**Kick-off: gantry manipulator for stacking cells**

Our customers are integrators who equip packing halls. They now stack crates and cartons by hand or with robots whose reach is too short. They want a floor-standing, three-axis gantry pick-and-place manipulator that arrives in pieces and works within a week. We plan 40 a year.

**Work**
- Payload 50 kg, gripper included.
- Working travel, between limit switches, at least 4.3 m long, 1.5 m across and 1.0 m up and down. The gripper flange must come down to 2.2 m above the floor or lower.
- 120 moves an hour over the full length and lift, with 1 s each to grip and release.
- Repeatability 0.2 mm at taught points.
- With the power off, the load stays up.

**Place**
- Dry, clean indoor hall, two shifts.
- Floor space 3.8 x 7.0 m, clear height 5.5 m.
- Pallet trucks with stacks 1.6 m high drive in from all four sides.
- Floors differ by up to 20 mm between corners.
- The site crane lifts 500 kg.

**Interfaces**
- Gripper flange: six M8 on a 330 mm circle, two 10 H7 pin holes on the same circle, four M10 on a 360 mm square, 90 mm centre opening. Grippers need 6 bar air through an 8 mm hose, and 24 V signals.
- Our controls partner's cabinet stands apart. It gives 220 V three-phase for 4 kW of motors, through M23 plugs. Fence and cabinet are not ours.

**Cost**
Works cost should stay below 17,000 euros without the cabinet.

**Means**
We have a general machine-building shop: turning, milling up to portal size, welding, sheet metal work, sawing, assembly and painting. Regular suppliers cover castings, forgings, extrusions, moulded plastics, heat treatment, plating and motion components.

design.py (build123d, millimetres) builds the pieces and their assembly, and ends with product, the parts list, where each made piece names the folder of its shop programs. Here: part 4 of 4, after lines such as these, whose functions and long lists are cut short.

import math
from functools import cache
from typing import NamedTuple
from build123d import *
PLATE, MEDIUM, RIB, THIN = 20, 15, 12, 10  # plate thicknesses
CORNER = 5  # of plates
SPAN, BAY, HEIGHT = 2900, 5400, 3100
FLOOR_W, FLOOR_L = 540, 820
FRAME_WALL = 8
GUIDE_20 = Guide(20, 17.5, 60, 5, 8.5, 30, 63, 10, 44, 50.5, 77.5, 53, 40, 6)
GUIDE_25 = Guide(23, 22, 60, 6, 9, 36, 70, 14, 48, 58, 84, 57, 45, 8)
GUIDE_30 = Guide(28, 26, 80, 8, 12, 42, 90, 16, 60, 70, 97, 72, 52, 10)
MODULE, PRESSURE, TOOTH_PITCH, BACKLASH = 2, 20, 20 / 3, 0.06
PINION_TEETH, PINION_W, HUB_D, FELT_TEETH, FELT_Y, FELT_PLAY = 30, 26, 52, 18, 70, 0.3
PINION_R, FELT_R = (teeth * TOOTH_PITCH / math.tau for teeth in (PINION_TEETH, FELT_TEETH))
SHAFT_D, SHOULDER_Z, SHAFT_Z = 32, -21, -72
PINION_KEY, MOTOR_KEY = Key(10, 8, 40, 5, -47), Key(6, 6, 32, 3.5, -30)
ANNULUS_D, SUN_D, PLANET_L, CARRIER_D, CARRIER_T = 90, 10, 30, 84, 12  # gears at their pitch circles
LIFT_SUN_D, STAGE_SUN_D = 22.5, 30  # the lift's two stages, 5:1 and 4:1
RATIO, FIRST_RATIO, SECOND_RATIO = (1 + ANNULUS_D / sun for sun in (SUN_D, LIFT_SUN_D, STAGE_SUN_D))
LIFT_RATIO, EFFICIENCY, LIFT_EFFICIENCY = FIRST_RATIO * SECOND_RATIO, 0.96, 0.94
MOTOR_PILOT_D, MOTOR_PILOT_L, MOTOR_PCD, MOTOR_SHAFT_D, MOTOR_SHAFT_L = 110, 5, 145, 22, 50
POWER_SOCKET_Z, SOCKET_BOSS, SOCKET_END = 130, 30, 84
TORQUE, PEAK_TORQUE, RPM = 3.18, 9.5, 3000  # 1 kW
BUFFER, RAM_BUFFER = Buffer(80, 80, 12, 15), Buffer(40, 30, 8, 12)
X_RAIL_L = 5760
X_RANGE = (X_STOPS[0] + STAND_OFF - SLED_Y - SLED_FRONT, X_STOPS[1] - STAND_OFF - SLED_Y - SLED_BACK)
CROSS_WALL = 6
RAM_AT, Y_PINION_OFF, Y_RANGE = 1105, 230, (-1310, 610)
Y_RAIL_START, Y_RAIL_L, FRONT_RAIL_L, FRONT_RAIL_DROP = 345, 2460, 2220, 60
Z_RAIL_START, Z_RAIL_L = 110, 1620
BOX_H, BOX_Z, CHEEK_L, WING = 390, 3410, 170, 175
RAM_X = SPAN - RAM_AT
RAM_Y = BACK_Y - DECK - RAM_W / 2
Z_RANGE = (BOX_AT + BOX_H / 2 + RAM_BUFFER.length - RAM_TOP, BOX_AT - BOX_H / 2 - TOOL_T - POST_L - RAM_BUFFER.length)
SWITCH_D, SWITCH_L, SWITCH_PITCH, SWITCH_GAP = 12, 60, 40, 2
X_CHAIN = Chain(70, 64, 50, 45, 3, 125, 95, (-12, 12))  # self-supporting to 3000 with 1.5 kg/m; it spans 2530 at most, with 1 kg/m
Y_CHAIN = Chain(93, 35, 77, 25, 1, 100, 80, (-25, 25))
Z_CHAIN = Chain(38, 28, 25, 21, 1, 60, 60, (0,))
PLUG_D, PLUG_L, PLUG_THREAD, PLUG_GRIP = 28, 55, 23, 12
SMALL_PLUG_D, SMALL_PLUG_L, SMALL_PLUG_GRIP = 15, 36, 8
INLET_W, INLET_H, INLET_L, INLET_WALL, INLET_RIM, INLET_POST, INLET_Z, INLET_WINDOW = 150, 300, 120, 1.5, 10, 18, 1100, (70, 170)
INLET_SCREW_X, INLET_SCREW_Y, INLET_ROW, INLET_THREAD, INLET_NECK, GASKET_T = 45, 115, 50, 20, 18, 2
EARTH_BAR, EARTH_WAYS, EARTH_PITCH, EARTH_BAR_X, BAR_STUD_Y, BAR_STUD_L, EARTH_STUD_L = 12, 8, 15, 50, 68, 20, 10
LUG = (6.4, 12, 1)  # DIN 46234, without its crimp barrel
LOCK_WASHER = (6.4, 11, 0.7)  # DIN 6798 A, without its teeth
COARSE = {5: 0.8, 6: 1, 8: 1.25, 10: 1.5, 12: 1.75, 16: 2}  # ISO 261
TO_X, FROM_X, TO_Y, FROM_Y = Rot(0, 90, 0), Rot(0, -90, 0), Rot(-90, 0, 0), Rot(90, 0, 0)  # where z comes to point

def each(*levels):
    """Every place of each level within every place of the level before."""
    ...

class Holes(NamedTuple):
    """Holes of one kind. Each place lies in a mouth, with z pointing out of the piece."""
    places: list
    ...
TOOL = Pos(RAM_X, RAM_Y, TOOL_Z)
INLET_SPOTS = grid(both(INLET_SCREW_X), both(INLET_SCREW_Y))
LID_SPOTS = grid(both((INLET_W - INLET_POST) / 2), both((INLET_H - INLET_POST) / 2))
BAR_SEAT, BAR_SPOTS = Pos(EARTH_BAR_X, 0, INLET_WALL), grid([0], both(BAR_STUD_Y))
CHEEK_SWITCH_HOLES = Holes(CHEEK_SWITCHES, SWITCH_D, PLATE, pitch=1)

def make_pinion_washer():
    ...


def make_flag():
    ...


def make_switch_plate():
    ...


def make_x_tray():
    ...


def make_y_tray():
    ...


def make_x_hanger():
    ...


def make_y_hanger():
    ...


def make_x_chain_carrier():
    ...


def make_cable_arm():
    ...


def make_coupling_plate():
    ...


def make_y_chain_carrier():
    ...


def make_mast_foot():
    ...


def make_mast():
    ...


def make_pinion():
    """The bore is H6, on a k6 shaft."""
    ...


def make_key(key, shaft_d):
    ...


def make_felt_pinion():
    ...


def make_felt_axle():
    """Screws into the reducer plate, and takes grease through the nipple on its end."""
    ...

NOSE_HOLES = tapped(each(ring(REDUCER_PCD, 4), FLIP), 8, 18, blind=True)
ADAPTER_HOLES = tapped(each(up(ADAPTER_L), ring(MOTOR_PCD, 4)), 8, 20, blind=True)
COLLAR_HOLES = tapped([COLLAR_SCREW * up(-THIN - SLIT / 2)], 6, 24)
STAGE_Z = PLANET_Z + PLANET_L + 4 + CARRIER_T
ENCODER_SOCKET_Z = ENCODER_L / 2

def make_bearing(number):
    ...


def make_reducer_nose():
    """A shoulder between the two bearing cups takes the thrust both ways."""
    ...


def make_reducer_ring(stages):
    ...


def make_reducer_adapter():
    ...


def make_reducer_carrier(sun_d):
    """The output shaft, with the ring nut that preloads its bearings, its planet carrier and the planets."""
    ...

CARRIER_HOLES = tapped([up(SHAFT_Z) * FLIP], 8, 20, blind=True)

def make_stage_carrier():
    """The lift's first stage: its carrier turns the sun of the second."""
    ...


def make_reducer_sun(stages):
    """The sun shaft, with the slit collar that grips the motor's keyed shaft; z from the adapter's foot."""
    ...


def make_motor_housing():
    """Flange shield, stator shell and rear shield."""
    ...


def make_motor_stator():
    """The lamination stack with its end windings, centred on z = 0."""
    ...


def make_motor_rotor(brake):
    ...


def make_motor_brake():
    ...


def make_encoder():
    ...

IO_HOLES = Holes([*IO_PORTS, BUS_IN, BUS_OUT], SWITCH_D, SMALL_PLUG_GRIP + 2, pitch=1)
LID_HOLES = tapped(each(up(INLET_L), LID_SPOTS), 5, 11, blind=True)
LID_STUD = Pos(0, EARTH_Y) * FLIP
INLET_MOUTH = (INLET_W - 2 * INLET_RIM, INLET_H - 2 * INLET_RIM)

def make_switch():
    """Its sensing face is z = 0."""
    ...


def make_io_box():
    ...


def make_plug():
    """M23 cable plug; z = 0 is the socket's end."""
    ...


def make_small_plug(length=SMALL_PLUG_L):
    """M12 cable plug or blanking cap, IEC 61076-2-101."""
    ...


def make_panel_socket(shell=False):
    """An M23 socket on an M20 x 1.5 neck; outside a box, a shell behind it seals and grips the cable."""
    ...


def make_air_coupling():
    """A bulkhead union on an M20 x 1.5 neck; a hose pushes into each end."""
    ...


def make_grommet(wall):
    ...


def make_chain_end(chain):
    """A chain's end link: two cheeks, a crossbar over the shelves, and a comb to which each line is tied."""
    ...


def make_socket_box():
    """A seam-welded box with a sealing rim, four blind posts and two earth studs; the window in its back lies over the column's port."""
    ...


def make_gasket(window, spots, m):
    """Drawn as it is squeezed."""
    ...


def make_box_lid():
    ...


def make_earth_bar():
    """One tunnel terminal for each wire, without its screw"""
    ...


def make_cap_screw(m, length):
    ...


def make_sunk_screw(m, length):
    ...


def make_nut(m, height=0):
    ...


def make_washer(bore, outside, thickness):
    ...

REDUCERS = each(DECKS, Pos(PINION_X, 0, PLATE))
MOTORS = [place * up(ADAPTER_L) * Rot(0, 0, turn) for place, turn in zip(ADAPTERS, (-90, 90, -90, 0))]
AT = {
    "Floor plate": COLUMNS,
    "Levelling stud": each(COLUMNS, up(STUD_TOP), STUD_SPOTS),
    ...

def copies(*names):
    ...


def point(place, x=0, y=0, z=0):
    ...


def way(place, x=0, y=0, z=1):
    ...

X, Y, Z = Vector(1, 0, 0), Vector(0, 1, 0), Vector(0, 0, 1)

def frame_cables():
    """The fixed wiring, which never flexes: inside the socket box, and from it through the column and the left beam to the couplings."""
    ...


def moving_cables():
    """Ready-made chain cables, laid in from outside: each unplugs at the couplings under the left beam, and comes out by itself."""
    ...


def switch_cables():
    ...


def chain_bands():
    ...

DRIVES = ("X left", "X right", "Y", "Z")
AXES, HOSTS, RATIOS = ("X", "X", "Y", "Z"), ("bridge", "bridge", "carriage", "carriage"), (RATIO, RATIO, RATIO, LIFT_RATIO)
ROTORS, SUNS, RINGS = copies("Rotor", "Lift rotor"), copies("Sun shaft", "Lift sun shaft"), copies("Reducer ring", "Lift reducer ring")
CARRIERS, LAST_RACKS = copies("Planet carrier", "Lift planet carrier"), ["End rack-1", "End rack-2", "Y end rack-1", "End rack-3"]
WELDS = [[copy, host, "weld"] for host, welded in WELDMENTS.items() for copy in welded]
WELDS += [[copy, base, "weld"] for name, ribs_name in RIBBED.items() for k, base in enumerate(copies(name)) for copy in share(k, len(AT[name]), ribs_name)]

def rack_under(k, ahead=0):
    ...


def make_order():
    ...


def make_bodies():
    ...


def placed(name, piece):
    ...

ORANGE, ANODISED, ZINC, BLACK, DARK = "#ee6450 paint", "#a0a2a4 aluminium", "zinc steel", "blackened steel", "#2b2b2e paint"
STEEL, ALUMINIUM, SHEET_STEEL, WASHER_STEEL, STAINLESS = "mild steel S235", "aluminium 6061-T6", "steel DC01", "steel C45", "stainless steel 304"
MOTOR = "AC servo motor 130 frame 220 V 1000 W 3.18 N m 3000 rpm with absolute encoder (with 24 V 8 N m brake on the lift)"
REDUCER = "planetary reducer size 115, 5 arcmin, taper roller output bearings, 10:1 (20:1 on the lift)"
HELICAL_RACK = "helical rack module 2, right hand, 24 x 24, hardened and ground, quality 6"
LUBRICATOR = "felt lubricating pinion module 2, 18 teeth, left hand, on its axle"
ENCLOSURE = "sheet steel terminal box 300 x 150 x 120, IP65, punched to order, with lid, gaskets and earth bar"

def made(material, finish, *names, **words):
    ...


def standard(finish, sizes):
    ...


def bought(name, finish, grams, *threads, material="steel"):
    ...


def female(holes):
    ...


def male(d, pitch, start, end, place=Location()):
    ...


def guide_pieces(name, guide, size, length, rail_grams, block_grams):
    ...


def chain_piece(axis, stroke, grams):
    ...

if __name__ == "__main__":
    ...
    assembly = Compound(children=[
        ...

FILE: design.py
        *placed("Push nut", make_nut(8)),  # Push nut
        *placed("Reducer nose", make_reducer_nose()),  # Reducer nose
        *placed("Reducer screw", make_cap_screw(8, 25)),  # Reducer screw
        *placed("Reducer ring", make_reducer_ring(1)),  # Reducer ring
        *placed("Lift reducer ring", make_reducer_ring(2)),  # Lift reducer ring
        *placed("Reducer adapter", make_reducer_adapter()),  # Reducer adapter
        *placed("Planet carrier", make_reducer_carrier(SUN_D)),  # Planet carrier
        *placed("Lift planet carrier", make_reducer_carrier(STAGE_SUN_D)),  # Lift planet carrier
        *placed("Stage carrier", make_stage_carrier()),  # Stage carrier
        *placed("Carrier bearing", make_bearing(32008)),  # Carrier bearing
        *placed("Sun shaft", make_reducer_sun(1)),  # Sun shaft
        *placed("Lift sun shaft", make_reducer_sun(2)),  # Lift sun shaft
        *placed("Sun bearing", make_bearing(6008)),  # Sun bearing
        *placed("Collar screw", make_cap_screw(6, 25)),  # Collar screw

        *placed("Key", make_key(PINION_KEY, SHAFT_D)),  # Key
        *placed("Motor key", make_key(MOTOR_KEY, MOTOR_SHAFT_D)),  # Motor key
        *placed("Pinion", make_pinion()),  # Pinion
        *placed("Pinion washer", make_pinion_washer()),  # Pinion washer
        *placed("Pinion screw", make_sunk_screw(8, 25)),  # Pinion screw
        *placed("Felt axle", make_felt_axle()),  # Felt axle
        *placed("Felt pinion", make_felt_pinion()),  # Felt pinion
        *placed("Motor housing", make_motor_housing()),  # Motor housing
        *placed("Stator", make_motor_stator()),  # Stator
        *placed("Rotor", make_motor_rotor(False)),  # Rotor
        *placed("Lift rotor", make_motor_rotor(True)),  # Lift rotor
        *placed("Motor front bearing", make_bearing(6205)),  # Motor front bearing
        *placed("Motor rear bearing", make_bearing(6203)),  # Motor rear bearing
        *placed("Brake", make_motor_brake()),  # Brake
        *placed("Encoder", make_encoder()),  # Encoder
        *placed("Motor screw", make_cap_screw(8, 30)),  # Motor screw
        *placed("Power plug", make_plug()),  # Power plug
        *placed("Encoder plug", make_plug()),  # Encoder plug
        *placed("Flag", make_flag()),  # Flag
        *placed("Flag screw", make_sunk_screw(5, 16)),  # Flag screw
        *placed("Switch plate", make_switch_plate()),  # Switch plate
        *placed("Switch plate screw", make_cap_screw(5, 12)),  # Switch plate screw
        *placed("Proximity switch", make_switch()),  # Proximity switch
        *placed("Outer switch nut", make_nut(SWITCH_D)),  # Outer switch nut
        *placed("Inner switch nut", make_nut(SWITCH_D)),  # Inner switch nut
        *placed("IO box", make_io_box()),  # IO box
        *placed("IO box screw", make_cap_screw(5, 20)),  # IO box screw
        *placed("Bridge plug", make_small_plug()),  # Bridge plug
        *placed("Carriage plug", make_small_plug()),  # Carriage plug
        *placed("Bridge port cap", make_small_plug(CORNER)),  # Bridge port cap
        *placed("Carriage port cap", make_small_plug(CORNER)),  # Carriage port cap
        *placed("X tray", make_x_tray()),  # X tray
        *placed("Y tray", make_y_tray()),  # Y tray
        *placed("X hanger", make_x_hanger()),  # X hanger
        *placed("Y hanger", make_y_hanger()),  # Y hanger
        *placed("X hanger screw", make_cap_screw(6, 12)),  # X hanger screw
        *placed("Y hanger screw", make_cap_screw(6, 12)),  # Y hanger screw
        *placed("X chain carrier", make_x_chain_carrier()),  # X chain carrier
        *placed("Y chain carrier", make_y_chain_carrier()),  # Y chain carrier
        *placed("Mast foot", make_mast_foot()),  # Mast foot
        *placed("Mast", make_mast()),  # Mast
        *placed("Carrier screw", make_cap_screw(6, 20)),  # Carrier screw
        *placed("Cable arm", make_cable_arm()),  # Cable arm
        *placed("Arm screw", make_cap_screw(6, 16)),  # Arm screw
        *placed("X chain end", make_chain_end(X_CHAIN)),  # X chain end
        *placed("Y chain end", make_chain_end(Y_CHAIN)),  # Y chain end
        *placed("Z chain end", make_chain_end(Z_CHAIN)),  # Z chain end
        *placed("X chain screw", make_sunk_screw(5, 20)),  # X chain screw
        *placed("Y chain screw", make_sunk_screw(5, 16)),  # Y chain screw
        *placed("Z chain screw", make_sunk_screw(5, 10)),  # Z chain screw
        *placed("Chain nut", make_nut(5)),  # Chain nut
        *placed("Frame grommet", make_grommet(FRAME_WALL)),  # Frame grommet
        *placed("Bridge grommet", make_grommet(CROSS_WALL)),  # Bridge grommet
        *placed("Head grommet", make_grommet(MEDIUM)),  # Head grommet
        *placed("Coupling plate", make_coupling_plate()),  # Coupling plate
        *placed("Coupling plate screw", make_cap_screw(6, 12)),  # Coupling plate screw
        *placed("Power coupling", make_panel_socket(shell=True)),  # Power coupling
        *placed("Signal coupling", make_panel_socket(shell=True)),  # Signal coupling
        *placed("Coupling nut", make_nut(INLET_THREAD)),  # Coupling nut
        *placed("Chain power plug", make_plug()),  # Chain power plug
        *placed("Chain signal plug", make_plug()),  # Chain signal plug
        *placed("Box gasket", make_gasket(INLET_WINDOW, INLET_SPOTS, 6)),  # Box gasket
        *placed("Socket box", make_socket_box()),  # Socket box
        *placed("Socket box screw", make_cap_screw(6, 12)),  # Socket box screw
        *placed("Lid gasket", make_gasket(INLET_MOUTH, LID_SPOTS, 5)),  # Lid gasket
        *placed("Box lid", make_box_lid()),  # Box lid
        *placed("Lid screw", make_cap_screw(5, 12)),  # Lid screw
        *placed("Earth bar", make_earth_bar()),  # Earth bar
        *placed("Earth bar nut", make_nut(5)),  # Earth bar nut
        *placed("Earth lug", make_washer(*LUG)),  # Earth lug
        *placed("Earth washer", make_washer(*LOCK_WASHER)),  # Earth washer
        *placed("Earth screw", make_cap_screw(6, 12)),  # Earth screw
        *placed("Earth nut", make_nut(6)),  # Earth nut
        *placed("Power socket", make_panel_socket()),  # Power socket
        *placed("Signal socket", make_panel_socket()),  # Signal socket
        *placed("Air coupling", make_air_coupling()),  # Air coupling
        *placed("Socket nut", make_nut(INLET_THREAD)),  # Socket nut
        *placed("Tool socket", make_panel_socket()),  # Tool socket
    ])

    NECK = male(INLET_THREAD, 1.5, 0, -INLET_NECK)
    SOCKET_THREAD = male(PLUG_THREAD, 1, PLATE, PLATE - PLUG_GRIP)
    PLUG_NUT = female(Holes([Location()], PLUG_THREAD, PLUG_GRIP, pitch=1))
    POWER_PLUG = bought("M23 power plug, keyed, 630 V 20 A", "chrome", 90, PLUG_NUT, material="brass")
    SIGNAL_PLUG = bought("M23 signal plug, keyed, 12 pins", "chrome", 90, PLUG_NUT, material="brass")
    PORT_CAP = bought("M12 blanking cap", "black plastic", 2, male(SWITCH_D, 1, 0, -SMALL_PLUG_GRIP), material="PA6")
    SMALL_PLUG = bought("M12 cable plug, keyed, 24 V 4 A", "black plastic", 15, male(SWITCH_D, 1, 0, -SMALL_PLUG_GRIP), material="PA6")
    SIGNAL_SOCKET = bought("M23 signal panel socket, keyed, 12 pins", "chrome", 60, NECK, material="brass")
    THRUST = 1000 * RATIO * EFFICIENCY / PINION_R  # newtons at the rack for each N m of a motor
    LIFT = 1000 * LIFT_RATIO * LIFT_EFFICIENCY / PINION_R
    LEAD = PINION_TEETH * TOOTH_PITCH

    product = {
        "name": "Gantry truss pick-and-place manipulator",
        "yearly": 40,
        "pieces": {
            **made(STEEL, ORANGE, "Floor plate", "Foot plate", "Column", "Cable column", "Foot gusset", "Cap plate", "Cap rib", "Tie pad", "Tie", "Tie plate",
                   "Tie rib", "Left beam", "Right beam", "Cross beam", "End plate", "Seat plate", "Lifting ear", "Shoe", "Shoe rib", "X rail pad", "Y rail pad",
                   "Front rail pad", "Z rail pad", "X rack pad", "Y rack pad", "Z rack pad", "Stop pad", "Striker", "Ram", "Tool plate", "Tool rib", "Ram head",
                   "Cable arm", "X hanger", "Y hanger", "X chain carrier", "Coupling plate", "Mast", "Mast foot"),
            **made(STEEL, BLACK, "Sled"),
            **made(STEEL, ZINC, "Flag", "Push block", "Y chain carrier", "Bumper plate"),
            **made(STAINLESS, "stainless steel", "Z shim", "Front shim"),
            **made(WASHER_STEEL, BLACK, "Pinion washer"),
            **made(ALUMINIUM, ANODISED, "Stop bracket", "Saddle", "Back plate", "Knee", "Left cheek", "Cover"),
            **made(ALUMINIUM, ANODISED, "Right cheek", threads=female(CHEEK_SWITCH_HOLES)),
            **made(ALUMINIUM, "aluminium", "Reducer plate", "Buffer post"),
            **made(SHEET_STEEL, ORANGE, "X tray", "Y tray"),
            **made(SHEET_STEEL, ZINC, "Switch plate"),
            # Cap screws are of class 12.9. Screws, buffers and felt axles take thread locker (none on the earth screws), which isn't listed
            **standard(BLACK, {
                "ROD M16x110": ["Levelling stud"], "ISO4032 M16": ["Levelling nut", "Foot nut"], "ISO4035 M16": ["Stud jam nut"],
                "ISO4032 M8": ["Push nut"], "ISO4032 M5": ["Chain nut"],
                "ISO7089 M16": ["Levelling washer", "Foot washer", "Seat washer"], "ISO7089 M12": ["Shoe washer"], "ISO7089 M8": ["Mount washer"],
                "ISO4762 M16x30": ["Tie screw"], "ISO4762 M16x40": ["Seat screw"], "ISO4762 M12x30": ["Shoe screw", "Stop screw"],
                "ISO4762 M10x25": ["Front block screw"], "ISO4762 M8x20": ["X block screw", "Y block screw"],
                "ISO4762 M8x25": ["Knee screw", "Back plate screw", "Cheek screw", "Reducer screw"],
                "ISO4762 M8x30": ["Front rail screw", "Striker screw", "Motor screw"], "ISO4762 M8x40": ["Mount screw"], "ISO4017 M8x40": ["Push screw"],
                "ISO4762 M6x12": ["X hanger screw", "Y hanger screw", "Coupling plate screw", "Socket box screw"], "ISO4762 M6x16": ["Arm screw"],
                "ISO4762 M6x20": ["Z block screw", "Cover screw", "Carrier screw"], "ISO4762 M6x25": ["X rail screw", "Y rail screw", "Collar screw"],
                "ISO4762 M6x30": ["Rack screw"], "ISO4762 M6x35": ["Push block screw"],
                "ISO4762 M5x12": ["Switch plate screw", "Lid screw"], "ISO4762 M5x20": ["Z rail screw", "IO box screw"],
                "ISO10642 M8x25": ["Post screw", "Pinion screw"], "ISO10642 M6x20": ["Bumper screw"], "ISO10642 M5x20": ["X chain screw"],
                "ISO10642 M5x16": ["Flag screw", "Y chain screw"], "ISO10642 M5x10": ["Z chain screw"]}),
            **standard(ZINC, {"ISO4762 M6x12": ["Earth screw"], "ISO4032 M6": ["Earth nut"], "ISO4032 M5": ["Earth bar nut"]}),
            **standard("steel", {"ISO2338 10x30": ["Shoe dowel"], "ISO2338 8x30": ["Cheek dowel"], "ISO2338 6x35": ["Rack dowel"],
                                 "ISO4035 M12x1": ["Outer switch nut", "Inner switch nut"], "ISO4035 M20x1.5": ["Socket nut", "Coupling nut"]}),
            **guide_pieces("X", GUIDE_25, 25, X_RAIL_L, 3210, 590),  # each rail comes in two matched lengths that butt
            **guide_pieces("Y", GUIDE_25, 25, Y_RAIL_L, 3210, 590),
            **guide_pieces("Front", GUIDE_30, 30, FRONT_RAIL_L, 4470, 1090),
            **guide_pieces("Z", GUIDE_20, 20, Z_RAIL_L, 2210, 400),
            "Rack": bought(HELICAL_RACK, BLACK, 4050),
            "End rack": bought(HELICAL_RACK, BLACK, 1520),
            "Y end rack": bought(HELICAL_RACK, BLACK, 1010),
            "Pinion": bought("helical pinion module 2, 30 teeth, left hand, hardened and ground, quality 6", "steel", 750),
            "Key": bought("parallel key DIN 6885 A 10 x 8 x 40", "steel", 24),
            "Motor key": bought("parallel key DIN 6885 A 6 x 6 x 32", "steel", 9),
            "Felt axle": bought(LUBRICATOR, "steel", 90, male(8, COARSE[8], 0, MEDIUM)),
            "Felt pinion": bought(LUBRICATOR, "white felt", 10, material="felt"),
            "Reducer nose": bought(REDUCER, DARK, 1850, female(NOSE_HOLES)),
            "Reducer ring": bought(REDUCER, "#d9cdb8 paint", 1600),
            "Lift reducer ring": bought(REDUCER, "#d9cdb8 paint", 2300),
            "Reducer adapter": bought(REDUCER, DARK, 1500, female(ADAPTER_HOLES), material="aluminium"),
            "Planet carrier": bought(REDUCER, "steel", 2200, female(CARRIER_HOLES)),
            "Lift planet carrier": bought(REDUCER, "steel", 1850, female(CARRIER_HOLES)),
            "Stage carrier": bought(REDUCER, "steel", 1300),
            "Carrier bearing": bought(REDUCER, "steel", 270),
            "Sun shaft": bought(REDUCER, "steel", 500, female(COLLAR_HOLES)),
            "Lift sun shaft": bought(REDUCER, "steel", 570, female(COLLAR_HOLES)),
            "Sun bearing": bought(REDUCER, "steel", 190),
            "Motor housing": bought(MOTOR, DARK, 1900, male(PLUG_THREAD, 1, 0, -PLUG_GRIP, Pos(0, SOCKET_END, POWER_SOCKET_Z) * TO_Y), material="aluminium"),
            "Stator": bought(MOTOR, "copper", 2700),
            "Rotor": bought(MOTOR, "steel", 1500),
            "Lift rotor": bought(MOTOR, "steel", 1800),
            "Motor front bearing": bought(MOTOR, "steel", 130),
            "Motor rear bearing": bought(MOTOR, "steel", 65),
            "Brake": bought(MOTOR, DARK, 2000),
            "Encoder": bought(MOTOR, DARK, 300, male(PLUG_THREAD, 1, 0, -PLUG_GRIP, Pos(0, SOCKET_END, ENCODER_SOCKET_Z) * TO_Y), material="aluminium"),
            "Buffer": bought("dense cellular polyurethane buffer 80 x 80 with M12 stud, 325 J in 40 of stroke", "black rubber", 400,
                             male(BUFFER.stud, COARSE[BUFFER.stud], 0, -BUFFER.stud_l), material="TPU"),
            "Ram buffer": bought("polyurethane buffer 40 x 30 with M8 stud, 55 J", "black rubber", 70,
                                 male(RAM_BUFFER.stud, COARSE[RAM_BUFFER.stud], 0, -RAM_BUFFER.stud_l), material="TPU"),
            "Power plug": POWER_PLUG,
            "Encoder plug": SIGNAL_PLUG,
            "Chain power plug": POWER_PLUG,
            "Chain signal plug": SIGNAL_PLUG,
            "Bridge port cap": PORT_CAP,
            "Carriage port cap": PORT_CAP,
            "Bridge plug": SMALL_PLUG,
            "Carriage plug": SMALL_PLUG,
            "Proximity switch": bought("inductive proximity sensor M12 x 1, 4 mm, PNP, 24 V", "chrome", 25, male(SWITCH_D, 1, 0, SWITCH_L - THIN), material="brass"),
            "IO box": bought("fieldbus I/O module IP67, 8 I/O ports and 2 bus ports M12, 24 V 4 A", "black plastic", 280, female(IO_HOLES), material="PBT-GF30"),
            **chain_piece("X", X_RANGE, 220),
            **chain_piece("Y", Y_RANGE, 100),
            **chain_piece("Z", Z_RANGE, 35),
            "Socket box": bought(ENCLOSURE, "light grey paint", 1900, female(LID_HOLES), *[male(5, COARSE[5], 0, BAR_STUD_L, at) for at in each(BAR_SEAT, BAR_SPOTS)]),
            "Box lid": bought(ENCLOSURE, "light grey paint", 530, male(6, COARSE[6], 0, EARTH_STUD_L, LID_STUD)),
            "Box gasket": bought(ENCLOSURE, "black rubber", 75, material="rubber EPDM"),
            "Lid gasket": bought(ENCLOSURE, "black rubber", 20, material="rubber EPDM"),
            "Earth bar": bought(ENCLOSURE, "brass", 160, material="brass"),
            "Power coupling": bought("M23 power bulkhead socket with cable shell, keyed, IP67, 630 V 20 A", "chrome", 110, NECK, SOCKET_THREAD, material="brass"),
            "Signal coupling": bought("M23 signal bulkhead socket with cable shell, keyed, IP67, 12 pins", "chrome", 110, NECK, SOCKET_THREAD, material="brass"),
            "Frame grommet": bought("grommet 50 for a wall of 8", "black rubber", 14, material="rubber EPDM"),
            "Head grommet": bought("grommet 50 for a wall of 15", "black rubber", 18, material="rubber EPDM"),
            "Bridge grommet": bought("grommet 50 for a wall of 6", "black rubber", 12, material="rubber EPDM"),
            "Earth lug": bought("tinned ring terminal M6 for one earth wire of 4 mm2", "tin", 0.7, material="copper"),
            "Earth washer": bought("serrated lock washer DIN 6798 A 6.4", ZINC, 0.4),
            "Power socket": bought("M23 power panel socket, keyed, 630 V 20 A", "chrome", 60, NECK, material="brass"),
            "Signal socket": SIGNAL_SOCKET,
            "Tool socket": SIGNAL_SOCKET,
            "Air coupling": bought("bulkhead push-in coupling for 8 mm hose, 10 bar", "brass", 50, NECK, material="brass"),
        },
        "bodies": make_bodies(),
        "joins": [
            *WELDS,
            *[[sun, rotor, "clamp"] for sun, rotor in zip(SUNS, ROTORS)],
            *[[dowel, pad, "press"] for dowel, pad in zip(copies("Rack dowel"), copies("X rack pad", "Y rack pad", "Z rack pad"))],
            *[[dowel, "Sled-1", "press"] for dowel in copies("Shoe dowel")],
            *[[dowel, "Back plate-1", "press"] for dowel in copies("Cheek dowel")],
        ],
        "joints": [
            # The ranges run from buffer to buffer; the limit switches end the working travel OVERRUN or LIFT_OVERRUN before each
            {"name": "X", "type": "slide", "on": "frame", "moves": "bridge", "at": point(AT["X block"][0]), "axis": Y, "range": X_RANGE},
            {"name": "Y", "type": "slide", "on": "bridge", "moves": "carriage", "at": point(AT["Y block"][0]), "axis": X, "range": Y_RANGE},
            {"name": "Z", "type": "slide", "on": "carriage", "moves": "ram", "at": [RAM_X, RAM_Y, BOX_Z], "axis": Z, "range": Z_RANGE},
            *[{"name": f"{drive} {part}", "type": "hinge", "on": HOSTS[k], "moves": f"{drive} {part}", "at": point(places[k]), "axis": way(places[k])}
              for k, drive in enumerate(DRIVES) for part, places in (("pinion", REDUCERS), ("rotor", MOTORS), ("felt", AT["Felt pinion"]))],
            {"name": "Z stage", "type": "hinge", "on": "carriage", "moves": "Z stage", "at": point(REDUCERS[3], z=STAGE_Z), "axis": way(REDUCERS[3])},
        ],
        "stops": [
            {"joint": "X", "at": X_RANGE[0], "between": ["Bumper plate-1", "Buffer-1"]},
            {"joint": "X", "at": X_RANGE[1], "between": ["Bumper plate-2", "Buffer-2"]},
            {"joint": "Y", "at": Y_RANGE[0], "between": ["Bumper plate-6", "Buffer-6"]},
            {"joint": "Y", "at": Y_RANGE[1], "between": ["Bumper plate-5", "Buffer-5"]},
            {"joint": "Z", "at": Z_RANGE[0], "between": ["Ram buffer-3", "Left cheek-1"]},
            {"joint": "Z", "at": Z_RANGE[1], "between": ["Ram buffer-1", "Left cheek-1"]},
        ],
        "couples": [couple for k, (drive, sense) in enumerate(zip(DRIVES, (1, 1, -1, -1))) for couple in (
            {"follows": f"{drive} pinion", "drive": AXES[k], "ratio": math.degrees(sense / PINION_R), "between": [f"Pinion-{k + 1}", rack_under(k)]},
            {"follows": f"{drive} felt", "drive": AXES[k], "ratio": math.degrees(sense / FELT_R), "between": [f"Felt pinion-{k + 1}", rack_under(k, FELT_Y)]})] + [
            *[{"follows": f"{drive} rotor", "drive": f"{drive} pinion", "ratio": RATIO, "between": [sun, carrier], "unit": True}
              for drive, sun, carrier in zip(DRIVES[:3], SUNS, CARRIERS)],
            {"follows": "Z stage", "drive": "Z pinion", "ratio": SECOND_RATIO, "between": ["Stage carrier-1", CARRIERS[3]], "unit": True},
            {"follows": "Z rotor", "drive": "Z stage", "ratio": FIRST_RATIO, "between": [SUNS[3], "Stage carrier-1"], "unit": True}],
        "drives": [
            # X has two motors, each listed with its own thrust, which the controller keeps in step
            {"joint": axis, "by": [stator, rotor], "rated": int(TORQUE * thrust), "peak": int(PEAK_TORQUE * thrust),
             "speed": round(LEAD * RPM / 60 / ratio), "brake": axis == "Z"}
            for axis, stator, rotor, ratio, thrust in zip(AXES, copies("Stator"), ROTORS, RATIOS, (THRUST, THRUST, THRUST, LIFT))
        ],
        "tools": [{"on": "Tool plate-1", "at": point(TOOL), "payload_kg": 50}],
        # The control cabinet (380 V three-phase, isolator, 16 A breaker, 220 V transformer) stands apart, and plugs into the socket box.
        # 220 V three-phase, 5 A rated and 15 A peak from each of four servo amplifiers: power sockets 1 to 4 and a shielded 4G1.0 cable each
        #   to power plugs 1 to 4 (X left, X right, Y, Z). Each amplifier has its own breaker, and trips when its motor is overloaded.
        # Every line is parted at a coupling under the left beam, between the fixed wiring and the chain cables.
        # Earth: a core to each motor; 4 mm2 from each power socket to a terminal of its own on the box's earth bar, from there to the lid,
        #   the column and the left beam, and through the three chains to bridge, carriage and ram.
        # 24 V 1 A from the brake relay: a pair in the Z motor cable. The brake closes when it drops.
        # 5 V 0.2 A from each amplifier's feedback port: signal sockets 1 to 4 to encoder plugs 1 to 4.
        # 24 V 4 A from the cabinet's supply, with the fieldbus: signal socket 5 to the bridge's I/O box (switches 1 to 4: X limits and both homes),
        #   and on to the carriage's (switches 5 to 10: Y and Z limits and homes; the tool socket).
        # Air at 6 bar: from the base's coupling to the ram's; the valve belongs to the gripper, and is switched through the tool socket.
        # The stop button on the cabinet opens both channels of the safety relay, which stops the amplifiers, cuts their torque and drops the brake.
        # In use the gantry stands within a fence, whose gate switches open the same relay.
        "cables": frame_cables() + moving_cables() + switch_cables() + chain_bands(),
        "order": make_order(),
        "show": [
            {"move": {"X": -1300, "Y": -900, "Z": 100}, "seconds": 2.1},
            {"move": {"Z": -200}, "seconds": 1},
            {"move": {"Z": 420}, "seconds": 2},
            {"move": {"X": 1300, "Y": 300}, "seconds": 4},
            {"move": {"Z": -200}, "seconds": 2},
            {"move": {"X": 0, "Y": 0, "Z": 0}, "seconds": 2.1},
        ],
        "carries": [{"on": ["Tool plate-1"], "newtons": 500}],
        "spec": {"grams": 2260000 + 4 * 69000, "size": [SPAN + FLOOR_W, BAY + FLOOR_L, None], "volts": 220, "watts": 4000},
    }
